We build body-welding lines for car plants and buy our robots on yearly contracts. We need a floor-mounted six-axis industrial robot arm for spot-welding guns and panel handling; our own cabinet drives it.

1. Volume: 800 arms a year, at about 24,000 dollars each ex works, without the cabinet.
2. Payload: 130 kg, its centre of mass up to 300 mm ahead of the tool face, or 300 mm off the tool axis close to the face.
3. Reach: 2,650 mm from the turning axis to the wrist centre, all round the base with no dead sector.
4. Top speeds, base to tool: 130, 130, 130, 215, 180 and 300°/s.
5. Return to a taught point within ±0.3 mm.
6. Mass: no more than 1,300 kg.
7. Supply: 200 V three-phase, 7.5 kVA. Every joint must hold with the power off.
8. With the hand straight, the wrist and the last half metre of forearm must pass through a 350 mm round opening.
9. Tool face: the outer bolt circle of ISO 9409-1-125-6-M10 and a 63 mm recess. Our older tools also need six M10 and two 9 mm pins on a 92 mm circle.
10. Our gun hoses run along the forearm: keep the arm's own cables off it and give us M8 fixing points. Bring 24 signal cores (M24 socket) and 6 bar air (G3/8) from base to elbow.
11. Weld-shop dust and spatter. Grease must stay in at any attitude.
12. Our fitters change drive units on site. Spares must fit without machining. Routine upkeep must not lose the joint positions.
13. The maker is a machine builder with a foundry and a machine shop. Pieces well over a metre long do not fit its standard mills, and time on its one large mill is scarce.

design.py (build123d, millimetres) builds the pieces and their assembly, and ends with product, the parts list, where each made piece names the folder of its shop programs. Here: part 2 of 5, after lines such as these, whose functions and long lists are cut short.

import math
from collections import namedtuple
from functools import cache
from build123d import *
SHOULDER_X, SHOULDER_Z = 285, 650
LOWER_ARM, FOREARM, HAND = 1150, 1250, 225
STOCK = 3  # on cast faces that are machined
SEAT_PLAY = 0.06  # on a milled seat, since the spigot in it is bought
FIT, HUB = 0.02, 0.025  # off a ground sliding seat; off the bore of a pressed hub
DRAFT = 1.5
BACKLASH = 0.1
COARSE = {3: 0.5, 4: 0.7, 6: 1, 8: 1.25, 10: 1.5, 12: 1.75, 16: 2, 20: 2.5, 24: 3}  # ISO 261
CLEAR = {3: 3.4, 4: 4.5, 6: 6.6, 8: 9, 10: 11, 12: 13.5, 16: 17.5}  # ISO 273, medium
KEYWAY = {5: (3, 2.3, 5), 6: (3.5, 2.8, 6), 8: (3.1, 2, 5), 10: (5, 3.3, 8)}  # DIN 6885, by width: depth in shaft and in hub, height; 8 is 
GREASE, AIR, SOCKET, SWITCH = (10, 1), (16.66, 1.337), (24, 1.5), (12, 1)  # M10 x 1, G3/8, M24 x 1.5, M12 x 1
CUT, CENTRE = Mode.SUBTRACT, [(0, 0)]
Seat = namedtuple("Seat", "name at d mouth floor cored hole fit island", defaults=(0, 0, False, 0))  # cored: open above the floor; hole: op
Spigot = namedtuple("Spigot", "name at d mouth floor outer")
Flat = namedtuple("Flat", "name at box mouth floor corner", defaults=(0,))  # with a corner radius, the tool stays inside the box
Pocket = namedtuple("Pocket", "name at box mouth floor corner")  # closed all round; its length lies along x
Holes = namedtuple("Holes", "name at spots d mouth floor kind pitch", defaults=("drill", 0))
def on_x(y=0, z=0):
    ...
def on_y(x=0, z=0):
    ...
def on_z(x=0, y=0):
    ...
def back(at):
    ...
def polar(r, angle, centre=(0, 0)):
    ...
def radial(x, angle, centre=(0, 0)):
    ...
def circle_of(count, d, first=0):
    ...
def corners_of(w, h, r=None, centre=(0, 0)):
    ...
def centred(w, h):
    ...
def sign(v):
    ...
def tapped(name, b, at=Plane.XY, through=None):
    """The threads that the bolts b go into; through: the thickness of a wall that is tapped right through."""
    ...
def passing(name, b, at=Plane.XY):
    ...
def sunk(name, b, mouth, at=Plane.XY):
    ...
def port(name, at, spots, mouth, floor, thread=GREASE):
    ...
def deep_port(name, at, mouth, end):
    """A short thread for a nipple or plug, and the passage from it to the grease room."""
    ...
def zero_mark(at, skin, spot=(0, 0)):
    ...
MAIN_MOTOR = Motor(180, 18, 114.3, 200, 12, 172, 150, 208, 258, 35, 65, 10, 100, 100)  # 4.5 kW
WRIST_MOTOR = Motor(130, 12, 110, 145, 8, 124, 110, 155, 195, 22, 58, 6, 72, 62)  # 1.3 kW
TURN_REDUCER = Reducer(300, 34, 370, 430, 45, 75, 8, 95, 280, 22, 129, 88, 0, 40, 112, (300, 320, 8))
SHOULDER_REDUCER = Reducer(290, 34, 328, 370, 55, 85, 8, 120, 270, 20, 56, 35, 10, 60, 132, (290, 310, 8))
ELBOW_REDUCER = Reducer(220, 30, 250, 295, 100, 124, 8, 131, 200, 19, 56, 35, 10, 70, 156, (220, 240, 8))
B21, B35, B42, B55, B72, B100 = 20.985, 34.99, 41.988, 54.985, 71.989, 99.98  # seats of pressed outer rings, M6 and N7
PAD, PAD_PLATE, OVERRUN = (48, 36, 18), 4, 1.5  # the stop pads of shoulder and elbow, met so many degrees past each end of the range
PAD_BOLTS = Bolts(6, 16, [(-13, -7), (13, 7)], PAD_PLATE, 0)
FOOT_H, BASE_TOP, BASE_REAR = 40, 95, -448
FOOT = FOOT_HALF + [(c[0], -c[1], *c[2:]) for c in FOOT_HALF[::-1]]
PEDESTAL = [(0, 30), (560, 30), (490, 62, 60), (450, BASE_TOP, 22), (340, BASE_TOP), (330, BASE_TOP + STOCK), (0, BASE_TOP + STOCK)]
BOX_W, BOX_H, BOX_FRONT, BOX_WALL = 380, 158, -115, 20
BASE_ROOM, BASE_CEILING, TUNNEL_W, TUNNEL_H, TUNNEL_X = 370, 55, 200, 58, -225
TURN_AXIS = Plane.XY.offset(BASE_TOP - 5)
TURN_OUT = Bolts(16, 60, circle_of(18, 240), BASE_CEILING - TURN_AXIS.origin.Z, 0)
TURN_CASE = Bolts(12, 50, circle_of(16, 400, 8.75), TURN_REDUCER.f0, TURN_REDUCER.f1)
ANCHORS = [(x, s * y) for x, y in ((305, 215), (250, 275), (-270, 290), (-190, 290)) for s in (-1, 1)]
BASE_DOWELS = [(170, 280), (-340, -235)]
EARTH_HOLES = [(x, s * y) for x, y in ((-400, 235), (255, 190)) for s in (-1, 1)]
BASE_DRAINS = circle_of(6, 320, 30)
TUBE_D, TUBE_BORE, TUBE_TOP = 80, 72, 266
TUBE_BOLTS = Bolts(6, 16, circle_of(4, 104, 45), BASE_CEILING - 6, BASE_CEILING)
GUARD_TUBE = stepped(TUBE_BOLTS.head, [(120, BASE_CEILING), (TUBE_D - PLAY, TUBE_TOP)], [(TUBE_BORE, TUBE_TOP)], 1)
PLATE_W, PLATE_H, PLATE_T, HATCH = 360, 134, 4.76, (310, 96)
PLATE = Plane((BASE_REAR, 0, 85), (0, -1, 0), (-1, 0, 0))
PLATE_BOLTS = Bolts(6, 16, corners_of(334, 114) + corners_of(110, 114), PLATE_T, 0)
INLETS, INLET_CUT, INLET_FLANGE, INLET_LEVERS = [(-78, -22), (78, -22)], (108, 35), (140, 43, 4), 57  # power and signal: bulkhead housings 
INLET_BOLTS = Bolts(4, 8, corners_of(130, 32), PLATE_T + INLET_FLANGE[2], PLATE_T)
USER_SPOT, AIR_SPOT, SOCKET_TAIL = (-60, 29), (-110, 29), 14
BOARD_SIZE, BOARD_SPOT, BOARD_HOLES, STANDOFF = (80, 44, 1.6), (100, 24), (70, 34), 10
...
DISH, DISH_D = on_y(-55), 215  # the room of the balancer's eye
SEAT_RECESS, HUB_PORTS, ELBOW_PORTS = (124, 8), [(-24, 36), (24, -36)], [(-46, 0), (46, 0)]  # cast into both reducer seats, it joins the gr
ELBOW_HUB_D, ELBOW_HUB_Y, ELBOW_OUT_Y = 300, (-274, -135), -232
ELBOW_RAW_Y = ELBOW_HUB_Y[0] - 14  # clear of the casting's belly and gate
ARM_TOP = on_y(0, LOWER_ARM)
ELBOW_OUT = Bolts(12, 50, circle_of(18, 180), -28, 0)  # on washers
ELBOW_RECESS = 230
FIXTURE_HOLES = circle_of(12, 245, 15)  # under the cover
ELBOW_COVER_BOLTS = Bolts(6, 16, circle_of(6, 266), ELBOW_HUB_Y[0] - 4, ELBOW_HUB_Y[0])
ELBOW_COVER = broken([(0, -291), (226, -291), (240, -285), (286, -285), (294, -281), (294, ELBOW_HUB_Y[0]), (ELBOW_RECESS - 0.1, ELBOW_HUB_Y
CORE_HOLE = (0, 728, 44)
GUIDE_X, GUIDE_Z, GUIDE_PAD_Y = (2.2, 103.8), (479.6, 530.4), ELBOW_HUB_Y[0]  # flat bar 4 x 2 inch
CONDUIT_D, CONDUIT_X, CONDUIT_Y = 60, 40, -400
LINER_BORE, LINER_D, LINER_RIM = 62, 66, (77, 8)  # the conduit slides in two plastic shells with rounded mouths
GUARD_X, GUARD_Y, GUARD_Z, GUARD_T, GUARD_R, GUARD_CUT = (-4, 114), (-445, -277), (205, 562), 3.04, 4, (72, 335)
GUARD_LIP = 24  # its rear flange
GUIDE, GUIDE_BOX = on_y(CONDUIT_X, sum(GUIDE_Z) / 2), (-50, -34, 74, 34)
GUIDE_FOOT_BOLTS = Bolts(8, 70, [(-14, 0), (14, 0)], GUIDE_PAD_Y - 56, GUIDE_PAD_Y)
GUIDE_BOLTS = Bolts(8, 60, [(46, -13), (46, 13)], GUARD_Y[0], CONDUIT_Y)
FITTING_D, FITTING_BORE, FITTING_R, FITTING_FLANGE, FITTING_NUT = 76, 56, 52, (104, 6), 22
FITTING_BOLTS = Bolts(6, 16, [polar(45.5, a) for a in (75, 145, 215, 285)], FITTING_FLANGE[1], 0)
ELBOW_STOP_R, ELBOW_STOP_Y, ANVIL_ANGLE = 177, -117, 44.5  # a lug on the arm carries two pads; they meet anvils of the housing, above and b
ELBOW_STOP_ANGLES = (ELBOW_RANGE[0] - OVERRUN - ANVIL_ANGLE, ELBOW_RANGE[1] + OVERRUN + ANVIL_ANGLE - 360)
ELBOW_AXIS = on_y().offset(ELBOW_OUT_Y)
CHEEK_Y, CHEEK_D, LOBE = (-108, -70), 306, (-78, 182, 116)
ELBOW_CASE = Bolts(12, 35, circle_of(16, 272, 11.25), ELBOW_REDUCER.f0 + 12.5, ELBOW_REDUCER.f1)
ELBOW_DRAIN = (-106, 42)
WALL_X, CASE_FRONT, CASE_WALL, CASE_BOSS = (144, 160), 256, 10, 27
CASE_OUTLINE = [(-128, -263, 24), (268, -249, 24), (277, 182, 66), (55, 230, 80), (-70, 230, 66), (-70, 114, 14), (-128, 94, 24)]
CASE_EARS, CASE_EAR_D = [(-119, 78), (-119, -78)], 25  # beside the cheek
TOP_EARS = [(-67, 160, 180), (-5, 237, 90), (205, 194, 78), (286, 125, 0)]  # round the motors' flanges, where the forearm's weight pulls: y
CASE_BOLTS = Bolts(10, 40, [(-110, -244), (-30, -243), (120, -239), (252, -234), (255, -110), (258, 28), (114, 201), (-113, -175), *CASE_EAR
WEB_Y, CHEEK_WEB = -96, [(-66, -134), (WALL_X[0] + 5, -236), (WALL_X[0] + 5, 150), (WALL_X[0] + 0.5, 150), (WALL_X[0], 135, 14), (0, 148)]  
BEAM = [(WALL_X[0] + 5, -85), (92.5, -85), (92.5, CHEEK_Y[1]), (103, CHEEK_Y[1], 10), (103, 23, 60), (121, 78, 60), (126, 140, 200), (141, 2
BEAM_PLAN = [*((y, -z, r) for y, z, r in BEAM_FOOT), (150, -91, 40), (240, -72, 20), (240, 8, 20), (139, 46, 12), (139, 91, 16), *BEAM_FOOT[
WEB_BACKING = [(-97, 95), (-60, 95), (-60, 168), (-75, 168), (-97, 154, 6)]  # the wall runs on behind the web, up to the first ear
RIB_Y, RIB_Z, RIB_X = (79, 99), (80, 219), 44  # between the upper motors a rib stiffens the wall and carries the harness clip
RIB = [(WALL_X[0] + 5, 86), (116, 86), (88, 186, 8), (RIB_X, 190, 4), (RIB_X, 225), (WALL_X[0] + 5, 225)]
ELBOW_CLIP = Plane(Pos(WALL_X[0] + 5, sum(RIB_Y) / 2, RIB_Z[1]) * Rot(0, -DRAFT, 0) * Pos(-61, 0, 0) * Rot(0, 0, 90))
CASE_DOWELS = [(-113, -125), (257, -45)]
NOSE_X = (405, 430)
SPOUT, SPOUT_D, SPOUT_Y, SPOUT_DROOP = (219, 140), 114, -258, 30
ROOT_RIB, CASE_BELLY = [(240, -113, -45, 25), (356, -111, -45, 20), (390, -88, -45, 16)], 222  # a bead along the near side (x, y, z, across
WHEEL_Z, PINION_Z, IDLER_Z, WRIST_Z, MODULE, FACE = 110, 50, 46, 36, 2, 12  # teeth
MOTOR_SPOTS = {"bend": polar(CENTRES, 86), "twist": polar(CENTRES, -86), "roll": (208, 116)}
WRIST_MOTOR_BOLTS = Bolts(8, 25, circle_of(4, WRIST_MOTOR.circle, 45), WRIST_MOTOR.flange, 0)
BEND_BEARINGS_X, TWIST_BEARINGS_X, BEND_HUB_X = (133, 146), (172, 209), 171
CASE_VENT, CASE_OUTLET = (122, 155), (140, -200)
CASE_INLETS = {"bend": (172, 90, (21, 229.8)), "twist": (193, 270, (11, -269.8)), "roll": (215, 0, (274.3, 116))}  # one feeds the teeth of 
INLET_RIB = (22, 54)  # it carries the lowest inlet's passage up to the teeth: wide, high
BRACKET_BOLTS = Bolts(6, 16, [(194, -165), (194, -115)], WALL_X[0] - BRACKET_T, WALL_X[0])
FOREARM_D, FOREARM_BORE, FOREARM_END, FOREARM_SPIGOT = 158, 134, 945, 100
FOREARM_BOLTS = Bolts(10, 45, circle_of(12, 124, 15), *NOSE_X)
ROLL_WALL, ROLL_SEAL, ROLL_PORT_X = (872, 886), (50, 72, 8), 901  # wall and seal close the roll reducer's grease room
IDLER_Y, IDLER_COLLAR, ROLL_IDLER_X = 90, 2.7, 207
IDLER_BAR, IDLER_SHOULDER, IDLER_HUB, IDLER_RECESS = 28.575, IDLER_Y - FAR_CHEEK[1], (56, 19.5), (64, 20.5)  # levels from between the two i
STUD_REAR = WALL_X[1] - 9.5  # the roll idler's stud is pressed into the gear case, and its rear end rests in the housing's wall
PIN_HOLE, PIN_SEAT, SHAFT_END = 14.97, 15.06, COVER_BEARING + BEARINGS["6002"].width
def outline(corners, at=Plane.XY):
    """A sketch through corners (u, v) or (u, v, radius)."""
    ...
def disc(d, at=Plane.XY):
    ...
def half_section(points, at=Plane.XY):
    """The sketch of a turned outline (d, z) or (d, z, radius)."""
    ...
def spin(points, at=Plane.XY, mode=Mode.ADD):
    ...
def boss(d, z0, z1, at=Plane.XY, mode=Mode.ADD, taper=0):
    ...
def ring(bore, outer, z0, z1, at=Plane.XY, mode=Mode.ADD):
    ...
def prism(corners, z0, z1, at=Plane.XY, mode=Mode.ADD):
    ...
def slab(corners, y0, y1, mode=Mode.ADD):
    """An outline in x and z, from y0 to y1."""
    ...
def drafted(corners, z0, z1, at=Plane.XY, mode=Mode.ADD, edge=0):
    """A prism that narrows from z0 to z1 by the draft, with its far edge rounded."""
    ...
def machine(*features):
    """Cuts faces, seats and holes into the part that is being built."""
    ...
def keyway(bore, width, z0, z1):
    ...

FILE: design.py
def key_plane(k):
    return Plane((k.d / 2 - KEYWAY[k.width][0], 0, k.middle), (0, 0, 1), (1, 0, 0))


def key_sketch(k, at=Plane.XY):
    with BuildSketch(at, mode=Mode.PRIVATE) as slot:
        SlotOverall(k.length, k.width)
    return slot.sketch


def tooth_ring(g):
    """The sketch of what lies outside 20 degree involute teeth; one tooth points along x."""
    pitch, alpha = g.module * g.teeth / 2, math.radians(20)
    root, tip = pitch - 1.25 * g.module, pitch + 1.05 * g.module

    def flank(r, k, side):
        roll = math.acos(min(pitch * math.cos(alpha) / r, 1))
        half = (math.pi * g.module / 2 - BACKLASH) / (2 * pitch) + math.tan(alpha) - alpha - math.tan(roll) + roll
        return (*polar(r, 360 * k / g.teeth + side * math.degrees(half)), g.z0)
    edges = []
    for k in range(g.teeth):
        edges += [Edge.make_three_point_arc(*(flank(r, k, -1) for r in (root, pitch, tip))), Edge.make_line(flank(tip, k, -1), flank(tip, k, 1)),
                  Edge.make_three_point_arc(*(flank(r, k, 1) for r in (tip, pitch, root))), Edge.make_line(flank(root, k, 1), flank(root, k + 1, -1))]
    return Face(Wire.make_circle(tip + 2, Plane.XY.offset(g.z0)), [Wire(edges)])


def span(points):
    return min(p[1] for p in points), max(p[1] for p in points)


def turned_piece(points, features=(), teeth=None, key=0, keyseats=()):
    """A turned piece with its teeth, keyway, keyseats and holes."""
    with BuildPart() as piece:
        revolve(half_section(points), Axis.Z)
        if teeth:
            extrude(tooth_ring(teeth), teeth.z1 - teeth.z0, dir=(0, 0, 1), mode=CUT)
        if key:
            keyway(min(p[0] for p in points), key, *span(points))
        for k in keyseats:
            extrude(key_sketch(k, key_plane(k)), k.width, mode=CUT)
        machine(*features)
    return piece.part


def shifted(spots, by):
    return [(u + by[0], v + by[1]) for u, v in spots]


# ================================================================ base
BASE_JIG = [Holes("earth and clamp threads", Plane.XY, EARTH_HOLES, 8, FOOT_H, -STOCK, "tap through", COARSE[8]), Holes("drain holes", Plane.XY, BASE_DRAINS, 8, BASE_TOP + STOCK, 60)]
BASE_SOLE = [Flat("sole", Plane.XY, (-460, v0, 360, v1), -STOCK, 0) for v0, v1 in ((-345, 2), (-2, 345))]
BASE_UNDER = [Seat("bolt face", Plane.XY, 276, BASE_CEILING - STOCK, BASE_CEILING, 0, 72), passing("carrier bolts", TURN_OUT._replace(face=5 + STOCK), TURN_AXIS), tapped("guard tube screws", TUBE_BOLTS)]
DRAIN_LINE = Plane.XY.rotated((0, 0, BASE_DRAIN_ANGLE))
BASE_DRAIN = Plane((0, 0, BASE_DRAIN_Z), (0, 0, 1), DRAIN_LINE.x_dir)
BASE_CLIPS = [back(on_z(TUNNEL_X, y).offset(TUNNEL_H)) for y in (-44, 44)]
BASE_UPPER = [Seat("top face", Plane.XY, 350, BASE_TOP + STOCK, BASE_TOP, 290, 290), Seat("carrier seat", TURN_AXIS, TURN_REDUCER.out + SEAT_PLAY, 5, 0, 290, 72, True),
              Seat("guard tube bore", Plane.XY, TUBE_D, TURN_AXIS.origin.Z, BASE_CEILING - 1, 72, 72, True),
              Pocket("grease groove", DRAIN_LINE.offset(TURN_AXIS.origin.Z), (BASE_DRAIN_R[0], -7, BASE_DRAIN_R[1] + 7, 7), 0, -5, 6.5),
              Holes("grease way", DRAIN_LINE, [(BASE_DRAIN_R[1], 0)], 11, TURN_AXIS.origin.Z - 5, BASE_DRAIN_Z - 5, "sink"),
              Pocket("seat of the drain plug", DRAIN_LINE, (BASE_DRAIN_R[2], -16, BASE_DRAIN_R[2] + 50, 16), BASE_TOP - 3, BASE_DRAIN_Z - 9, 6.5)]
BASE_STOP = [Flat("keeper face", SLIDE, centred(KEEPER[0] + 20, KEEPER[1] + 20), SLIDE_Z[1] + STOCK, SLIDE_Z[1]), Pocket("slideway", SLIDE, centred(*SLIDE_WAY), *SLIDE_Z[::-1], 6.5),
             tapped("keeper screws", KEEPER_BOLTS, SLIDE), port("overrun switches", SLIDE, SWITCH_SPOTS, SLIDE_Z[0], SWITCH_Z, SWITCH)]
BASE_HATCH = [tapped("plate screws", PLATE_BOLTS, PLATE), tapped("earth screw", EARTH_BOLT), *(tapped("harness clip", CLIP_BOLTS, at) for at in BASE_CLIPS),
              *deep_port("grease outlet", BASE_DRAIN, BASE_DRAIN_R[2], BASE_DRAIN_R[1]), zero_mark(on_z(SLIDE_X - 64), BOX_H)]
BASE_ANCHORS = [Holes("anchor holes", Plane.XY, ANCHORS, 22, FOOT_H, 0), Holes("locating holes", Plane.XY, BASE_DOWELS, 20, FOOT_H, 0, "ream through")]


@cache
def base_casting():
    rear = BASE_REAR
    with BuildPart() as box_room:
        drafted([(x, y, 20) for x, y in corners_of(BOX_FRONT - rear - 2 * BOX_WALL, BOX_W - 2 * BOX_WALL, centre=((rear + BOX_FRONT) / 2, 0))], -STOCK, BOX_H - BOX_WALL, edge=8)
        boss(450 + 2 * BOX_WALL, -STOCK, BOX_H, mode=CUT, taper=-DRAFT)
        drafted(corners_of(BOX_W, KEEPER[1], 12), BOX_H, SWITCH_Z, SLIDE, CUT, 6)
    with BuildPart() as base:
        drafted([(rear - 30, -BOX_W / 2, 20), (BOX_FRONT, -BOX_W / 2, 20), (BOX_FRONT, BOX_W / 2, 20), (rear - 30, BOX_W / 2, 20)], 20, BOX_H, edge=10)
        boss(450, BASE_TOP - 10, BOX_H + 1, mode=CUT, taper=-3)
        prism(corners_of(100, 500, centre=(rear - 50, 0)), 0, BOX_H + 1, mode=CUT)
        drafted([(rear - 30, FOOT[0][1], 10), *FOOT[1:-1], (rear - 30, FOOT[-1][1], 10)], -STOCK, FOOT_H, edge=6)
        prism(corners_of(100, 700, centre=(rear - 50, 0)), -STOCK, BOX_H, mode=CUT)
        spin(PEDESTAL)
        drafted(corners_of(KEEPER[0] + 4, KEEPER[1] + 4, 12), BOX_H - 2, SLIDE_Z[1] + STOCK, SLIDE)
        boss(TURN_REDUCER.out - 2 * STOCK, BASE_TOP + STOCK, TURN_AXIS.origin.Z + STOCK, mode=CUT, taper=5)
        spin([(0, -STOCK), (BASE_ROOM + 70, -STOCK), (BASE_ROOM, 66, 14), (300, 66, 6), (272, BASE_CEILING - STOCK), (0, BASE_CEILING - STOCK)], mode=CUT)
        add(box_room.part, mode=CUT)
        drafted(corners_of(140, TUNNEL_W, 12, (-215, 0)), -STOCK, TUNNEL_H, mode=CUT, edge=8)
        prism(corners_of(*HATCH, 12), STOCK, -30, PLATE, CUT)
        boss(TUBE_D - 2 * STOCK, 0, BASE_TOP, mode=CUT)
    return base.part


def make_base():
    with BuildPart() as base:
        add(base_casting())
        machine(*BASE_JIG, *BASE_SOLE, *BASE_UNDER, *BASE_UPPER, *BASE_STOP, *BASE_HATCH, *BASE_ANCHORS)
    return base.part


SLIDER_ENDS = [on_x(0, STOP_ROD_Z), back(on_x(0, STOP_ROD_Z))]
SLIDER_SEATS = [Holes("spring seat", at, CENTRE, SPRING_BORE, SLIDER_FOOT[0] / 2, SLIDER_FOOT[0] / 2 - SPRING_IN_SLIDER, "sink") for at in SLIDER_ENDS]
SLIDER_ROD_HOLE = Holes("way of the rod", SLIDER_ENDS[0], CENTRE, 8.8, SLIDER_SEATS[0].floor, -SLIDER_SEATS[0].floor)


def make_stop_slider():
    with BuildPart() as slider:
        for along, across, high in (SLIDER_FOOT, SLIDER_POST):
            extrude(outline(corners_of(along, across)), high)
        machine(*SLIDER_SEATS, SLIDER_ROD_HOLE)
    return slider.part


def make_stop_rod():
    with BuildPart() as rod:
        extrude(disc(STOP_ROD[0]), STOP_ROD[1] / 2, both=True)
    return rod.part


def make_stop_spring():
    wire, outer = STOP_SPRING[:2]
    with BuildPart() as spring:
        ring(outer - 2 * wire, outer, 0, STOP_SPRING_FITTED)
    return spring.part


KEEPER_OUTLINE, KEEPER_CUTOUT = corners_of(*KEEPER[:2], 10), corners_of(*KEEPER_SLOT, 5)


def make_stop_keeper():
    with BuildPart() as keeper:
        extrude(outline(KEEPER_OUTLINE), KEEPER[2])
        extrude(outline(KEEPER_CUTOUT), KEEPER[2], mode=CUT)
        machine(passing("screws", KEEPER_BOLTS, Plane.XY.offset(-SLIDE_Z[1])))
    return keeper.part


GUARD_TUBE_HOLES = [passing("flange holes", TUBE_BOLTS)]


def make_guard_tube():
    return turned_piece(GUARD_TUBE, GUARD_TUBE_HOLES)


STANDOFF_SPOTS = corners_of(*BOARD_HOLES, centre=BOARD_SPOT)
PLATE_HOLES = [passing("plate screws", PLATE_BOLTS), *(tapped("inlet screws", INLET_BOLTS, on_z(*spot), PLATE_T) for spot in INLETS),
               port("user socket", Plane.XY, [USER_SPOT], PLATE_T, 0, SOCKET), port("air port", Plane.XY, [AIR_SPOT], PLATE_T, 0, AIR),
               Holes("board and battery screws", Plane.XY, STANDOFF_SPOTS + shifted(BATTERY_SCREWS, BATTERY_SPOT), CLEAR[3], PLATE_T, 0), Holes("battery lead", Plane.XY, [BATTERY_SPOT], BATTERY_NOZZLE + 1, PLATE_T, 0)]
PLATE_OUTLINE, PLATE_CUTOUTS = corners_of(PLATE_W, PLATE_H, 8), [corners_of(*INLET_CUT, 3, spot) for spot in INLETS]


def make_connector_plate():
    with BuildPart() as plate:
        extrude(outline(PLATE_OUTLINE), PLATE_T)
        for cutout in PLATE_CUTOUTS:
            extrude(outline(cutout), PLATE_T, mode=CUT)
        machine(*PLATE_HOLES)
    return plate.part


def make_backup_board():
    with BuildPart() as board:
        with BuildSketch():
            Rectangle(*BOARD_SIZE[:2])
            with GridLocations(*BOARD_HOLES, 2, 2):
                Circle(1.6, mode=CUT)
        extrude(amount=BOARD_SIZE[2])
    return board.part


# ================================================================ turning head
def stop_plane(angle, way):
    """The seat of a shoulder pad whose top lies on the radius at this angle above the horizon."""
    x, z = polar(STOP_R, angle, (SHOULDER_X, SHOULDER_Z))
    u, w = polar(1, angle + 90 * way)
    return Plane((x, STOP_Y, z), (0, 1, 0), (u, 0, w)).offset(-PAD[2])


STOP_SEATS = [stop_plane(STOP_ANGLES[0], 1), stop_plane(STOP_ANGLES[1], -1)]
TURN_MOTOR = on_z(*TURN_MOTOR_SPOT).offset(TURN_MOTOR_Z)
TRUNNIONS = [back(on_y(TRUNNION_X, TRUNNION_Z).offset(BALANCER_Y)), on_y(TRUNNION_X, TRUNNION_Z).offset(BALANCER_Y)]
OUTLET_PLANE = Plane((OUTLET[0], NEAR_WALL[0], OUTLET[1]), (0, 0, 1), (0, -1, 0))
WALL_OUT, WALL_IN = (BALANCER_Y - y for y in NEAR_WALL)
ACCESSORY_PAD = corners_of(130, 56, centre=(-28, -673))  # in the far wall
DECK_DRAINS, WELL_DRAINS = [(305, -255), (305, -190), (305, -130), (245, -255), (-185, -260)], [polar(253, a) for a in (78, 129, 134)]
HEAD_JIG = [Holes("deck drains", Plane.XY, DECK_DRAINS, 8, DECK[1], DECK[0]), Holes("well drains", Plane.XY, WELL_DRAINS, 8, FLOOR[1], SKIRT_Z),
            Holes("accessory threads", on_y(), ACCESSORY_PAD, 8, *FAR_WALL[::-1], "tap through", COARSE[8])]
HEAD_UNDER = [Seat("reducer face", Plane.XY, HEAD_FOOT_D + 6, HEAD_FOOT - STOCK, HEAD_FOOT, 360, 360), Seat("reducer seat", Plane.XY, TURN_REDUCER.body + SEAT_PLAY, HEAD_FOOT, 188, 360, 360, True),
              Seat("seal seat", Plane.XY, TURN_SEAL[1], FLOOR[0], FLOOR[0] + TURN_SEAL[2], 86, 86, True), tapped("case bolts", TURN_CASE, TURN_AXIS)]
HEAD_UPPER = [Flat("motor face", TURN_MOTOR, (-85, -85, 85, 85), STOCK, 0, 23), Seat("motor pilot", TURN_MOTOR, MAIN_MOTOR.pilot + SEAT_PLAY, 0, FLOOR[0] - TURN_MOTOR_Z - 1, 106, 106, True), tapped("motor bolts", MAIN_MOTOR_BOLTS, TURN_MOTOR)]
TRUNNION_SEATS = [[Seat("trunnion recess", at, 92, WALL_OUT, TRUNNION_BOLTS.face, 42, 42), Seat("trunnion bore", at, 50, TRUNNION_BOLTS.face, WALL_IN - 1, 42, 42, True),
                   tapped("trunnion screws", TRUNNION_BOLTS, at, TRUNNION_BOLTS.face - WALL_IN)] for at in TRUNNIONS]
HEAD_FAR = [Seat("plate face", SHOULDER, RING_D + 2, RING[1] + STOCK, RING[1], 360, 360), Seat("flange seat", SHOULDER, RING_BORE, RING[1], SHOULDER_OUT_Y + SHOULDER_REDUCER.f0, 364, 320, True),
            Seat("reducer bore", SHOULDER_AXIS, SHOULDER_REDUCER.body + SEAT_PLAY, SHOULDER_REDUCER.f0, 7, 320, 320, True), tapped("case bolts", SHOULDER_CASE, SHOULDER_AXIS), tapped("plate screws", MOTOR_PLATE_BOLTS, SHOULDER),
            Holes("lifting hole", on_y(*FAR_LIFT_HOLE), CENTRE, LIFT_HOLE_D, *FAR_WALL[::-1])]
HEAD_NEAR = [tapped("conduit screws", FITTING_BOLTS, OUTLET_PLANE), Holes("lifting hole", on_y(*LIFT_HOLE), CENTRE, LIFT_HOLE_D, *NEAR_WALL),
             Holes("way to the crank pin's screw", on_y(CRANK_AT.X, CRANK_AT.Z), CENTRE, 20, *NEAR_WALL)]
HEAD_LAST = [*(tapped("pad screws", PAD_BOLTS, at) for at in STOP_SEATS), *(tapped("harness clip", CLIP_BOLTS, at) for at in HEAD_CLIPS), *deep_port("grease inlet", TURN_PORT, SKIRT_D / 2, 216),
             Holes("hoist ring thread", LIFT_BOSS, CENTRE, 20, LIFT_BOSS_TOP, LIFT_BOSS_TOP - 30, "tap", COARSE[20]),
             zero_mark(back(on_x(0, SKIRT_Z + 20)), SKIRT_D / 2), zero_mark(on_x(0, SHOULDER_Z), SHOULDER_X + RING_D / 2)]


def rounded_slab(corners, y0, y1, radius):
    """A cast wall whose free edges are rounded."""
    with BuildPart(mode=Mode.PRIVATE) as wall:
        slab(corners, y0, y1)
        fillet([e for f in wall.faces().filter_by(Axis.Y) for e in f.edges() if e.center().Z > DECK[0] + 1], radius)
    return wall.part

@cache
def head_casting():
    inner, room = SKIRT_D - 2 * SKIRT_WALL, TURN_REDUCER.body - 2 * STOCK
    with BuildPart() as saddle:
        prism(SADDLE_PLAN, DECK[0], SHOULDER_Z)
        slab(SADDLE_SIDE, NEAR_WALL[1], RING[1], Mode.INTERSECT)
        spin(SADDLE_COVE, SHOULDER, CUT)
    with BuildPart() as head:
        spin([(88, FLOOR[0]), (room, FLOOR[0], 8), (room, HEAD_FOOT - STOCK), (HEAD_FOOT_D - 20, HEAD_FOOT - STOCK), (HEAD_FOOT_D, 190, 20), (HEAD_FOOT_D, SKIRT_Z, 6), (SKIRT_D - 2 * SKIRT_CHAMFER, SKIRT_Z, 3), (SKIRT_D, SKIRT_Z + SKIRT_CHAMFER, 3),
              (SKIRT_D, DECK[1] - 1, 8), (240, DECK[1] - 1), (240, DECK[0] + 1), (inner, DECK[0] + 1, 8), (inner, FLOOR[1], 8), (88, FLOOR[1])])
        prism([(HEAD_REAR, NEAR_WALL[0] + 10), (HEAD_FRONT - 2, NEAR_WALL[0] + 10), (HEAD_FRONT - 2, FAR_WALL[1] - 10), (HEAD_REAR, FAR_WALL[1] - 10)], *DECK)
        prism(TURN_LUG, TURN_LUG_Z, SKIRT_Z + SKIRT_CHAMFER)
        drafted(corners_of(*SKIRT_PAD[:2], 4), SKIRT_D / 2 - 2, SKIRT_D / 2 + SKIRT_PAD[2], SKIRT_PAD_AT)
        for angle in HEAD_RIBS:
            prism([(130, -12, 10), (inner / 2 + 8, -12), (inner / 2 + 8, 12), (130, 12, 10)], FLOOR[1] - 1, DECK[0] + 2, Plane.XY.rotated((0, 0, angle)))
        prism(corners_of(300, 20, centre=(0, NEAR_WALL[0] - 9)), SKIRT_Z, DECK[1], mode=CUT)
        boss(250, DECK[0] - 1, DECK[1] + 1, mode=CUT)  # cable way
        prism([(-185, 40, 20), (85, 40, 20), (85, 262, 30), (-129, 249, 20), (-185, 205, 20)], DECK[0] - 1, DECK[1] + 1, mode=CUT)  # motor well
        add(rounded_slab(NEAR_OUTLINE, *NEAR_WALL, 9))
        slab(WINDOW, *NEAR_WALL, CUT)
        boss(FITTING_BORE, *NEAR_WALL, on_y(*OUTLET), CUT)
        add(rounded_slab(FAR_OUTLINE, *FAR_WALL, 9))
        boss(LIFT_BOSS_D, LIFT_BOSS_TOP, LIFT_BOSS_TOP - 20, LIFT_BOSS, taper=-3)
        slab([(HEAD_FRONT - 26, DECK[0]), (HEAD_FRONT - 1, DECK[0]), (HEAD_FRONT - 1, 472, 9), (HEAD_FRONT - 26, 472, 9)], NEAR_WALL[0] + 12, 20)
        add(rounded_slab(RING_WEB, 0, 46, 9))
        slab([(HEAD_REAR + 1, DECK[0]), (HEAD_REAR + 27, DECK[0]), (HEAD_REAR + 27, 525, 9), (HEAD_REAR + 1, 525, 9)], NEAR_WALL[0] + 12, 20)
        spin([(0, RING[0]), (RING_D, RING[0], 10), (RING_D, RING[1] + STOCK), (0, RING[1] + STOCK)], SHOULDER)
        spin([(0, RING[0] + 1), (RING_CROWN[2], RING[0] + 1, 12), (RING_CROWN[2], RING[1] - 1, 12), (0, RING[1] - 1)], on_y(*RING_CROWN[:2]))
        for at in STOP_SEATS:
            out = sign(at.y_dir.dot(at.origin - SHOULDER.origin))
            prism([(-75 * out, 0), (21 * out, 0, 3), (21 * out, -20, 6), (-150 * out, -145)], -PAD[0] / 2 - 1, PAD[0] / 2 + 1, Plane(at.origin, at.y_dir, at.x_dir))
        add(saddle.part)
        slab([(HEAD_FRONT - 20, 426), (408, 426, 6), (408, 500), (HEAD_FRONT - 20, 480)], 28, 52)
        spin([(0, RING[0]), (322, RING[0]), (322, 33), (RING_BORE - 2 * STOCK, 33), (RING_BORE - 2 * STOCK, 90), (0, 90)], SHOULDER, CUT)
        prism(corners_of(168, 168, 22), FLOOR[1] - TURN_MOTOR_Z - 1, STOCK, TURN_MOTOR)
        spin([(0, 197), (122, 197, 4), (122, FLOOR[0] - 1), (108, FLOOR[0] - 1), (108, 280), (0, 280)], on_z(*TURN_MOTOR_SPOT), CUT)
        boss(44, NEAR_WALL[0], FAR_WALL[1], on_y(TRUNNION_X, TRUNNION_Z), CUT)
    return head.part


def make_turning_head():
    with BuildPart() as head:
        add(head_casting())
        machine(*HEAD_JIG, *HEAD_UNDER, *HEAD_UPPER, *HEAD_FAR, *TRUNNION_SEATS[0], *TRUNNION_SEATS[1], *HEAD_NEAR, *HEAD_LAST)
    return head.part


MOTOR_PLATE_HOLES = [passing("rim screws", MOTOR_PLATE_BOLTS), tapped("motor bolts", MAIN_MOTOR_BOLTS, Plane.XY.offset(SHOULDER_MOTOR_Y), 18), port("grease ports", Plane.XY, MOTOR_PLATE_PORTS, SHOULDER_MOTOR_Y, 98)]


def make_motor_plate():
    return turned_piece(MOTOR_PLATE, MOTOR_PLATE_HOLES)


# ================================================================ balancer
BALANCER_SIDES = [back(on_y()), on_y()]
BALANCER_MOUTH = [Seat("cap face", Plane.XY, BALANCER_D + 6, BALANCER_REAR - STOCK, BALANCER_REAR, 230, 230), Seat("cap seat", Plane.XY, 244, BALANCER_REAR, BALANCER_REAR + 6, 236, 236, True), tapped("cap screws", CAP_BOLTS)]
BALANCER_PIVOTS = [[Seat("boss face", at, 90, TRUNNION_BOSS + STOCK, TRUNNION_BOSS, 36, 36), Seat("bush seat", at, BUSH[1], TRUNNION_BOSS, 116, 36, 36, True)] for at in BALANCER_SIDES]
BALANCER_GUIDE = [Seat("rod guide", Plane.XY, BUSH[1], BALANCER_NOSE, BUSH_END - 1, 34, 34, True)]
BALANCER_JIG = [Holes("vents", Plane.XY, circle_of(2, 108), 6, BALANCER_FRONT + 1, SPRING_SEAT - 1)]


@cache
def balancer_casting():
    with BuildPart() as housing:
        spin([(0, BALANCER_REAR - STOCK), (BALANCER_D, BALANCER_REAR - STOCK), (BALANCER_D, BALANCER_FRONT - 4, 24), (86, BALANCER_FRONT, 6), (76, BALANCER_NOSE, 4), (0, BALANCER_NOSE)])
        for at in BALANCER_SIDES:
            boss(88, 110, TRUNNION_BOSS + STOCK, at, taper=5)
        spin([(0, BALANCER_REAR - STOCK), (BALANCER_BORE - 3, BALANCER_REAR - STOCK), (BALANCER_BORE - 3, -185), (BALANCER_BORE, -175), (BALANCER_BORE, SPRING_SEAT, 4), (93, SPRING_SEAT, 2), (89, BUSH_END, 4), (0, BUSH_END)], mode=CUT)
        boss(38, -150, 150, on_y(), CUT)
        boss(36, BUSH_END, BALANCER_NOSE, mode=CUT)
    return housing.part


def make_balancer_housing():
    with BuildPart() as housing:
        add(balancer_casting())
        machine(*BALANCER_JIG, *BALANCER_GUIDE, *BALANCER_MOUTH, *BALANCER_PIVOTS[0], *BALANCER_PIVOTS[1])
    return housing.part


BALANCER_CAP_HOLES = [passing("rim screws", CAP_BOLTS), port("jacking thread", Plane.XY, CENTRE, *CAP_DOME, SOCKET)]
ROD_SPANNER = [Flat("spanner flat", Plane((0, 0, -EYE_SHANK - 3 - ROD_FLATS[1] / 2), (1, 0, 0), (0, s, 0)), centred(20, ROD_FLATS[1]), ROD_D / 2, ROD_FLATS[0] / 2) for s in (-1, 1)]
CRANK_PIN_HOLES = [sunk("screw head", CRANK_BOLT, CRANK_HEAD_Y[0]), passing("screw", CRANK_BOLT), Holes("puller thread", Plane.XY, CENTRE, PULLER[0], CRANK_HEAD_Y[0], CRANK_HEAD_Y[0] + PULLER[1], "tap", COARSE[PULLER[0]])]
TRUNNION_HOLES = [sunk("screw heads", TRUNNION_BOLTS, WALL_OUT), passing("screws", TRUNNION_BOLTS)]
EYE_OUTLINE = [(-EYE_FOOT / 2, -EYE_SHANK), (EYE_FOOT / 2, -EYE_SHANK), (EYE_D / 2, -30, 54), (EYE_D / 2, EYE_D / 2, 54), (-EYE_D / 2, EYE_D / 2, 54), (-EYE_D / 2, -30, 54)]
EYE_BORE = [Seat("bearing seat", on_y(), EYE_BEARING[1] - 2 * FIT, -EYE_W / 2, EYE_W / 2 + STOCK, 72, 72, True)]
EYE_PORT, EYE_LOCKS = back(on_x(0, -12)), [on_y(0, ROD_LOCK), back(on_y(0, ROD_LOCK))]  # the grease enters on the shank's side of the pin, where the rollers carry nothing
EYE_JIG = [*deep_port("grease port", EYE_PORT, EYE_D / 2, EYE_BEARING[1] / 2 - 5), *(port("set screw", at, CENTRE, EYE_W / 2, 7, (SET_SCREW[0], COARSE[SET_SCREW[0]])) for at in EYE_LOCKS)]
EYE_THREAD = [Holes("thread relief", Plane.XY, CENTRE, 24.5, -EYE_SHANK, 6 - EYE_SHANK, "sink"), Holes("rod thread", Plane.XY, CENTRE, ROD_THREAD, 6 - EYE_SHANK, ROD_TIP + 5, "tap", COARSE[ROD_THREAD]),
              Holes("room for the rod's tip", Plane.XY, CENTRE, ROD_TIP_D + 0.5, 6 - EYE_SHANK, ROD_LOCK + 10)]


def make_balancer_cap():
    return turned_piece(BALANCER_CAP, BALANCER_CAP_HOLES)


def make_trunnion():
    return turned_piece(TRUNNION, TRUNNION_HOLES)


def make_balancer_rod():
    return turned_piece(BALANCER_ROD, ROD_SPANNER)


def make_piston():
    return turned_piece(PISTON)


def make_crank_pin():
    return turned_piece(CRANK_PIN, CRANK_PIN_HOLES)


def make_rod_eye():
    with BuildPart() as eye:
        slab(EYE_OUTLINE, -EYE_W / 2, EYE_W / 2)
        machine(*EYE_BORE, *EYE_THREAD, *EYE_JIG)
    return eye.part


def coil_spring(which):
    wire, outer, _, sunk_by = SPRINGS[which]
    with BuildPart() as spring:
        ring(outer - 2 * wire, outer, 0, SPRING_FITTED + sunk_by)
    return spring.part


def make_outer_spring():
    return coil_spring("outer")


def make_middle_spring():
    return coil_spring("middle")


def make_inner_spring():
    return coil_spring("inner")


# ================================================================ lower arm
ARM_SHOULDER, ARM_ELBOW = on_y().offset(SHOULDER_OUT_Y), ARM_TOP.offset(ELBOW_OUT_Y)
ELBOW_PADS = [Plane((x, ELBOW_STOP_Y, LOWER_ARM + z), (x, 0, z), (-way * z, 0, way * x)).offset(-PAD[2]) for way, (x, z) in zip((1, -1), (polar(ELBOW_STOP_R, a) for a in ELBOW_STOP_ANGLES))]
ARM_JIG = [port("shoulder grease ports", ARM_SHOULDER, HUB_PORTS, DISH_Y - SHOULDER_OUT_Y, -SEAT_RECESS[1]), port("elbow grease ports", ARM_ELBOW, ELBOW_PORTS, ELBOW_OUT.head - STOCK, -SEAT_RECESS[1]),
           Holes("fixture holes", ARM_TOP, FIXTURE_HOLES, CLEAR[6], ELBOW_RAW_Y, ELBOW_OUT_Y + 5)]
ARM_INNER = [Seat(f"{name} seat", at, r.out + SEAT_PLAY, 5, 0, r.out - 10, 0, True, SEAT_RECESS[0] - 8) for name, at, r in (("shoulder", ARM_SHOULDER, SHOULDER_REDUCER), ("elbow", ARM_ELBOW, ELBOW_REDUCER))]
ARM_OUTER = [Seat("cover face", ARM_TOP, ELBOW_HUB_D - 2, ELBOW_RAW_Y, ELBOW_HUB_Y[0], 220, 220), Seat("bolt recess", ARM_TOP, ELBOW_RECESS, ELBOW_HUB_Y[0], ELBOW_OUT_Y + ELBOW_OUT.head, 220, 0, True, 140),
             Flat("guide pad", GUIDE, GUIDE_BOX, GUIDE_PAD_Y - STOCK, GUIDE_PAD_Y), Seat("crank boss face", CRANK_AXIS, CRANK_BOSS_D + 6, CRANK_BOSS_Y - STOCK, CRANK_BOSS_Y, CRANK_CORE - 2, CRANK_CORE - 2)]
CRANK_BORE = Seat("crank pin seat", CRANK_AXIS, CRANK_SEAT, CRANK_BOSS_Y, CRANK_FLOOR_Y, CRANK_CORE - 2, 0, True)
ARM_HOLES = [tapped("shoulder bolts", SHOULDER_OUT, ARM_SHOULDER), passing("elbow bolts", ELBOW_OUT, ARM_ELBOW), tapped("cover screws", ELBOW_COVER_BOLTS, ARM_TOP),
             tapped("guide screws", GUIDE_FOOT_BOLTS, GUIDE, 27), *(tapped("pad screws", PAD_BOLTS, at) for at in ELBOW_PADS), tapped("crank pin screw", CRANK_BOLT, CRANK_AXIS),
             zero_mark(on_x(HUB_Y[1] - 10), HUB_D / 2), zero_mark(back(on_x(ELBOW_HUB_Y[1] - 10, LOWER_ARM)), ELBOW_HUB_D / 2)]


def arm_section(row, wall=0):
    """A chamfered box whose sides lean in from the parting at x = 0."""
    z, x0, x1, y0, y1, rear = row
    (outer, inner), lean = ARM_CHAMFERS, math.tan(math.radians(DRAFT))
    if wall:
        corner = max(ARM_CORE_R, rear + ARM_CORE_OVER)
        return outline([(x0 + wall, y0 + wall + 2, corner), (x1 - outer - 8, y0 + wall + 2, 12), (x1 - wall, y0 + outer + 12, 12), (x1 - wall, y1 - wall - 2, 18), (x0 + wall, y1 - wall - 2, corner)], Plane.XY.offset(z))
    return outline([(0, y0), (x1 - outer, y0 + lean * (x1 - outer), 20), (x1, y0 + outer + 4, 20), (x1, y1 - inner - 4, 24), (x1 - inner, y1 - lean * (x1 - inner), 24),
                    (0, y1), (x0 + rear, y1 + lean * (x0 + rear), rear), (x0, y1 - rear - 2, rear), (x0, y0 + rear + 2, rear), (x0 + rear, y0 - lean * (x0 + rear), rear)], Plane.XY.offset(z))


def halved(rows):
    """Rows with one more between each two, on a fair curve."""
    ends = [[2 * a - b for a, b in zip(*pair)] for pair in (rows[:2], rows[:-3:-1])]
    r = [ends[0], *rows, ends[1]]
    return [row for four in zip(r, r[1:], r[2:], r[3:]) for row in (four[1], [(9 * (b + c) - a - d) / 16 for a, b, c, d in zip(*four)])] + rows[-1:]


@cache
def arm_room():
    """The hollow of the lower arm, cut off level short of both hubs."""
    with BuildPart() as room:
        loft([arm_section(row, ARM_WALL) for row in halved(ARM_ROWS)])
        prism(corners_of(800, 800), ARM_ROWS[0][0] + 28, LOWER_ARM - ELBOW_HUB_D / 2 - 2, mode=Mode.INTERSECT)
    return room.part


@cache
def arm_skin():
    lug = [polar(r, 90 - a) for r, a in ((238, STOP_LUG[0]), (238, STOP_LUG[1]), (272, STOP_LUG[1]), (276, sum(STOP_LUG) / 2), (272, STOP_LUG[0]))]
    elbow_lug = [(p.X, p.Z) for at, way in zip(ELBOW_PADS, (1, -1)) for p in (at.from_local_coords((s * way * (PAD[0] / 2 + 1), 0)) for s in (-1, 1))]
    with BuildPart() as neck:
        slab(ARM_NECK, *NECK_Y)
        fillet([e for f in neck.faces().filter_by(Axis.Y) for e in f.edges() if e.center().Z < ARM_NECK[0][1] - 1], 20)
    with BuildPart() as arm:
        loft([arm_section(row) for row in halved(ARM_ROWS)])
        spin([(0, HUB_Y[0]), (HUB_D, HUB_Y[0], 8), (HUB_D, HUB_Y[1], 3), (0, HUB_Y[1])], on_y())
        add(neck.part)
        slab(NECK_WEB, HUB_Y[0] + 2, HUB_Y[1] - 10)
        prism([(NECK_Y[0] + 8, 140), (NECK_Y[0] - 4, 181, 30), (NECK_Y[0] - 70, 190), (NECK_Y[0] + 8, 200)], -28, 140, on_x())  # blends the neck into the box
        spin([(0, ELBOW_HUB_Y[0] - STOCK), (ELBOW_HUB_D - 6, ELBOW_HUB_Y[0] - STOCK), (ELBOW_HUB_D, ELBOW_HUB_Y[0] + 4, 6), (ELBOW_HUB_D, ELBOW_HUB_Y[1], 3), (0, ELBOW_HUB_Y[1])], ARM_TOP)
        loft([outline([*lug[:3], (lug[2][0], 350), polar(380, 90 - STOP_LUG[0])], Plane.XZ.offset(52)), outline(lug, Plane.XZ.offset(-48))], ruled=True)
        prism([(-46, -28, 4), (-CONDUIT_X, -31), (70, -27, 4), (70, 27, 4), (-CONDUIT_X, 31), (-46, 28, 4)], GUIDE_PAD_Y - STOCK, GUIDE_PAD_Y + 12, GUIDE)
        slab(elbow_lug, ELBOW_HUB_Y[1] - 22, ELBOW_STOP_Y + PAD[1] / 2)
        drafted(corners_of(30, 56, 5, (-246, LOWER_ARM - 26)), 125, ELBOW_HUB_D / 2 + 4, on_x(), edge=2)
    return arm.part


@cache
def arm_casting():
    with BuildPart() as crank:
        spin([(0, CRANK_FLOOR_Y), (CRANK_BOSS_D + 16, CRANK_FLOOR_Y), (CRANK_BOSS_D + 16, DISH_Y), (CRANK_BOSS_D + 3, DISH_Y, 5), (CRANK_BOSS_D, CRANK_BOSS_Y - STOCK), (0, CRANK_BOSS_Y - STOCK)], CRANK_AXIS)
        boss(HUB_D, CRANK_FLOOR_Y, CRANK_BOSS_Y - STOCK, on_y(), Mode.INTERSECT)
    with BuildPart() as arm:
        add(arm_skin())
        add(arm_room(), mode=CUT)
        spin([(0, NECK_Y[0] - 9), (DISH_D + 4, NECK_Y[0] - 9), (DISH_D, DISH_Y, 12), (0, DISH_Y)], DISH, CUT)
        slab(corners_of(100, 170, centre=(-HUB_D / 2, 0)), NECK_Y[0], DISH_Y, CUT)
        slab(NECK_ROOM, NECK_Y[0] + ARM_WALL + 2, DISH_Y - 1, CUT)
        add(crank.part)
        boss(CRANK_CORE, CRANK_BOSS_Y - STOCK, CRANK_FLOOR_Y - STOCK, CRANK_AXIS, CUT)
        boss(SHOULDER_REDUCER.out - 2 * STOCK, STOCK, 6, ARM_SHOULDER, CUT)
        spin([(0, STOCK), (214, STOCK), (214, 5), (260, 5, 3), (262, 100), (0, 100)], ARM_ELBOW, CUT)
        boss(ELBOW_RECESS - 2 * STOCK, ELBOW_OUT.head - STOCK, -50, ARM_ELBOW, CUT)
        boss(CORE_HOLE[2], -300, -90, on_y(*CORE_HOLE[:2]), CUT)
        for at in (ARM_SHOULDER, ARM_ELBOW):
            boss(SEAT_RECESS[0], STOCK + 1, -SEAT_RECESS[1], at, CUT, 10)
    return arm.part


def make_lower_arm():
    with BuildPart() as arm:
        add(arm_casting())
        machine(*ARM_JIG, *ARM_INNER, *ARM_OUTER, CRANK_BORE, *ARM_HOLES)
    return arm.part


ELBOW_COVER_HOLES = [sunk("screw heads", ELBOW_COVER_BOLTS, -285), passing("screws", ELBOW_COVER_BOLTS)]
GUIDE_TOP_Y = GUARD_Y[0] + GUARD_T
GUIDE_BORE = [Seat("liner seat", on_z(CONDUIT_X, CONDUIT_Y), LINER_D + 0.2, GUIDE_Z[1], GUIDE_Z[0] - 1)]
GUIDE_FOOT_HOLES = [sunk("foot screw heads", GUIDE_FOOT_BOLTS, CONDUIT_Y, GUIDE), tapped("cap screws", GUIDE_BOLTS, GUIDE)]
GUIDE_FOOT_SOLE = [Holes("foot screws", GUIDE, GUIDE_FOOT_BOLTS.spots, CLEAR[8], GUIDE_PAD_Y, GUIDE_FOOT_BOLTS.head)]
GUIDE_CAP_HOLES = [passing("cap screws", GUIDE_BOLTS._replace(head=GUIDE_TOP_Y), GUIDE)]
GUIDE_FOOT_OUTLINE, GUIDE_CAP_OUTLINE = ([(GUIDE_X[0], y0), (GUIDE_X[1], y0), (GUIDE_X[1], y1), (GUIDE_X[0], y1)] for y0, y1 in ((CONDUIT_Y, GUIDE_PAD_Y), (GUIDE_TOP_Y, CONDUIT_Y)))


def make_elbow_cover():
    return turned_piece(ELBOW_COVER, ELBOW_COVER_HOLES)


def make_guide_foot():
    with BuildPart() as foot:
        prism(GUIDE_FOOT_OUTLINE, *GUIDE_Z)
        machine(*GUIDE_BORE, *GUIDE_FOOT_SOLE, *GUIDE_FOOT_HOLES)
    return foot.part


def make_guide_cap():
    with BuildPart() as cap:
        prism(GUIDE_CAP_OUTLINE, *GUIDE_Z)
        machine(*GUIDE_BORE, *GUIDE_CAP_HOLES)
    return cap.part


def make_conduit_guard():
    (x0, x1), (top, foot), t, bend = GUARD_X, GUARD_Y, GUARD_T, GUARD_R + GUARD_T
    with BuildPart() as guard:
        prism([(x0, top + GUARD_LIP), (x0, top, bend), (x1, top, bend), (x1, foot), (x1 - t, foot), (x1 - t, top + t, GUARD_R), (x0 + t, top + t, GUARD_R), (x0 + t, top + GUARD_LIP)], *GUARD_Z)
        slab([(x0, GUARD_Z[0]), (GUARD_CUT[0], GUARD_Z[0]), (x0 + 20, GUARD_CUT[1]), (x0, GUARD_CUT[1])], top, foot, CUT)  # clears the head's wall at full lean
        machine(passing("screws", GUIDE_BOLTS, GUIDE))
    return guard.part


# ================================================================ elbow and forearm
def idler_spot():
    """Where the roll idler meshes with both wheel and pinion."""
    (y, z), a, b = MOTOR_SPOTS["roll"], MODULE * (WHEEL_Z + IDLER_Z) / 2, MODULE * (PINION_Z + IDLER_Z) / 2
    c = math.hypot(y, z)
    return polar(a, math.degrees(math.atan2(z, y) - math.acos((a * a + c * c - b * b) / (2 * a * c))))


WRIST_MOTORS = {axis: back(on_x(*spot).offset(WALL_X[0])) for axis, spot in MOTOR_SPOTS.items()}

ELBOW_MOTOR = on_y().offset(CHEEK_Y[1])
CASE_BOX = (-135, -275, 302, 253)
HOUSING_JIG = [Holes("accessory threads", on_y(), [(-95, -190), (-55, -190)], 8, CHEEK_Y[1], WEB_Y, "tap through", COARSE[8]), port("grease outlet", ELBOW_MOTOR, [ELBOW_DRAIN], 0, -33)]
HOUSING_FRONT = [Flat("joint face", on_x(), CASE_BOX, WALL_X[1] + STOCK, WALL_X[1]), Seat("idler stud", on_x(*idler_spot()), PIN_SEAT, WALL_X[1], STUD_REAR - 1, fit=True),
                 Seat("bend wheel bearings", on_x(), B55, WALL_X[1], BEND_BEARINGS_X[0], fit=True), Seat("bearing relief", on_x(), 48, BEND_BEARINGS_X[0], BEND_BEARINGS_X[0] - 3),
                 *(Seat("motor pilot", at, WRIST_MOTOR.pilot + SEAT_PLAY, WALL_X[0] - WALL_X[1], STOCK + 1, 102, 102, True) for at in WRIST_MOTORS.values()),
                 *(Holes("motor screws", at, WRIST_MOTOR_BOLTS.spots, 8, WALL_X[0] - WALL_X[1], STOCK, "tap through", COARSE[8]) for at in WRIST_MOTORS.values()),
                 Holes("bracket screws", on_x(), BRACKET_BOLTS.spots, 6, *WALL_X[::-1], "tap through", COARSE[6]), port("vent and grease outlet", on_x(), [CASE_VENT, CASE_OUTLET], *WALL_X[::-1]),
                 Holes("case screws", on_x(), CASE_BOLTS.spots, CLEAR[10], *WALL_X[::-1]), Holes("dowels", on_x(), CASE_DOWELS, 10, WALL_X[1], 150, "ream")]
HOUSING_REAR = [Flat("motor pad", at, centred(WRIST_MOTOR.square + 4, WRIST_MOTOR.square + 4), STOCK, 0, 15) for at in WRIST_MOTORS.values()]
HOUSING_LAST = [tapped("harness clip", CLIP_BOLTS, ELBOW_CLIP), zero_mark(back(on_x(WEB_Y + 8)), CHEEK_D / 2)]
HOUSING_NEAR = [Seat("reducer face", ELBOW_AXIS, 299, 102, ELBOW_REDUCER.f1, 280, 240), Seat("reducer seat", ELBOW_AXIS, ELBOW_REDUCER.body + SEAT_PLAY, ELBOW_REDUCER.f1, 133, 240, 106, True),
                tapped("case bolts", ELBOW_CASE, ELBOW_AXIS)]
HOUSING_FAR = [Flat("motor face", ELBOW_MOTOR, centred(184, 184), STOCK, 0, 15), Seat("motor pilot", ELBOW_MOTOR, MAIN_MOTOR.pilot + SEAT_PLAY, 0, -30, 106, 106, True), tapped("motor bolts", MAIN_MOTOR_BOLTS, ELBOW_MOTOR)]


def ear_outline(y, z, angle):
    """A lug round one screw, which runs back into the wall."""
    r = CASE_EAR_D / 2
    return [(*polar(across, angle + 90, polar(along, angle, (y, z))), corner) for along, across, corner in ((-20, -r - 6, 4), (r, -r + 1, 11), (r, r - 1, 11), (-20, r + 6, 4))]


@cache
def housing_casting():
    inner, outer = (polar(ELBOW_STOP_R + s * (PAD[0] / 2 + 1), ANVIL_ANGLE) for s in (-1, 1))
    anvil = [inner, outer, (WALL_X[1] - 1, outer[1], 4), (WALL_X[1] - 1, 90), (124, 90)]
    with BuildPart() as beam:
        drafted(BEAM_PLAN, WALL_X[0] + 5, 90, on_x())
        prism(BEAM, -160, 160, mode=Mode.INTERSECT)
        slab(CHEEK_WEB, WEB_Y, 250, Mode.INTERSECT)
    with BuildPart() as rib:
        drafted(corners_of(RIB_Y[1] - RIB_Y[0], RIB_Z[1] - RIB_Z[0], centre=(sum(RIB_Y) / 2, sum(RIB_Z) / 2)), WALL_X[0] + 5, RIB_X - 1, on_x())
        slab(RIB, 0, 200, Mode.INTERSECT)
    with BuildPart() as housing:
        drafted(CASE_OUTLINE, WALL_X[1] + STOCK, WALL_X[0], on_x())
        boss(CASE_BELLY, WALL_X[1] + STOCK, WALL_X[0], on_x(*MOTOR_SPOTS["twist"]), taper=DRAFT)
        for spot in CASE_EARS:
            boss(CASE_EAR_D, WALL_X[1] + STOCK, WALL_X[0], on_x(*spot), taper=DRAFT)
        for ear in TOP_EARS:
            drafted(ear_outline(*ear), WALL_X[1] + STOCK, WALL_X[0], on_x())
        drafted(WEB_BACKING, WALL_X[1] + STOCK, WALL_X[0], on_x())
        for at in WRIST_MOTORS.values():
            prism(corners_of(126, 130, 12), STOCK, WALL_X[0] - WALL_X[1] - STOCK, at)
        spin([(0, CHEEK_Y[0] - STOCK), (294, CHEEK_Y[0] - STOCK), (297, WEB_Y), (CHEEK_D, WEB_Y), (CHEEK_D, CHEEK_Y[1]), (0, CHEEK_Y[1])], on_y())
        slab(CHEEK_WEB, WEB_Y, CHEEK_Y[1])
        slab(corners_of(60, 190, centre=(WALL_X[0] - 25, 0)), CHEEK_Y[0] + 1.5, CHEEK_Y[1])
        prism([(WALL_X[0] - 20, CHEEK_Y[1] - 1), (WALL_X[0] + 0.5, CHEEK_Y[1] - 0.5, 12), (WALL_X[0] + 1, CHEEK_Y[1] + 14), (WALL_X[0] + 5, CHEEK_Y[1] - 5)], CHEEK_WEB[1][1] + 14, 0)  # fillet
        for s in (-1, 1):
            slab([(x, s * z, *r) for x, z, *r in anvil], ELBOW_STOP_Y - PAD[1] / 2 + 3, CHEEK_Y[1] - 1)
        add(beam.part)
        add(rib.part)
        prism(corners_of(180, 180, 14), -1, STOCK, ELBOW_MOTOR)
        x, z, d = LOBE
        slab([(x - d / 2, 40), (x + d, 100), (x + d / 2, z + d / 2, d / 2 - 2), (x - d / 2, z + d / 2, d / 2 - 2)], WEB_Y, CHEEK_Y[1])
        spin([(0, 120), (244, 120), (244, 130), (108, 130), (108, 170), (0, 170)], ELBOW_AXIS, CUT)
        for at in WRIST_MOTORS.values():
            boss(WRIST_MOTOR.pilot - 2 * STOCK, STOCK, -20, at, CUT, DRAFT)
    return housing.part


def make_elbow_housing():
    with BuildPart() as housing:
        add(housing_casting())
        machine(*HOUSING_JIG, *HOUSING_FRONT, *HOUSING_REAR, *HOUSING_NEAR, *HOUSING_FAR, *HOUSING_LAST)
    return housing.part


SPOUT_PLANE = Plane((SPOUT[0], SPOUT_Y, SPOUT[1]), (-math.cos(math.radians(SPOUT_DROOP)), 0, -math.sin(math.radians(SPOUT_DROOP))), (0, -1, 0))
IDLER_BOSS_X, CASE_SEAL_X = ROLL_IDLER_X + IDLER_SHOULDER, NOSE_X[0] - ROLL_SEAL[2]
CASE_REAR = [Flat("joint face", on_x(), CASE_BOX, WALL_X[1] - STOCK, WALL_X[1]), tapped("case screws", CASE_BOLTS, on_x()), Holes("dowels", on_x(), CASE_DOWELS, 10, WALL_X[1], 176, "ream"),
             Seat("idler boss", on_x(*idler_spot()), 46, IDLER_BOSS_X - STOCK, IDLER_BOSS_X), Holes("idler pin", on_x(), [idler_spot()], PIN_HOLE, IDLER_BOSS_X, ROLL_IDLER_X + 27, "ream"),
             Spigot("room for the idler's hub", on_x(*idler_spot()), 29, IDLER_BOSS_X, ROLL_IDLER_X + IDLER_RECESS[1], 46),
             Seat("bolt face", on_x(), 148, NOSE_X[0] - STOCK, NOSE_X[0], 140, 0, False, 100), Seat("seal boss", on_x(), 96, CASE_SEAL_X - 1 - STOCK, CASE_SEAL_X - 1, 62, 62),
             Seat("roll tube bearing and seal", on_x(), B72, CASE_SEAL_X - 1, NOSE_X[0] + 12, 62, 62, True)]
CASE_NOSE = [Seat("forearm face", on_x(), 210, NOSE_X[1] + STOCK, NOSE_X[1], 62, 62), Seat("forearm seat", on_x(), FOREARM_SPIGOT, NOSE_X[1], NOSE_X[1] - 6, 62, 62, True),
             Holes("forearm bolts", on_x(), FOREARM_BOLTS.spots, CLEAR[10], *NOSE_X[::-1])]
INLET_PLANES = [radial(*inlet) for inlet in CASE_INLETS.values()]
CASE_JIG = [tapped("conduit screws", FITTING_BOLTS, SPOUT_PLANE, 14), *(port("grease inlet", at, CENTRE, 0, -CASE_WALL - 2) for at in INLET_PLANES[::2]),
            *deep_port("grease inlet", INLET_PLANES[1], 0, -INLET_RIB[1] - 1)]


def root_section(x, half, bottom, top, upper, lower):
    return outline([(-half, bottom, lower), (half, bottom, lower), (half, top, upper), (-half, top, upper)], on_x().offset(x))
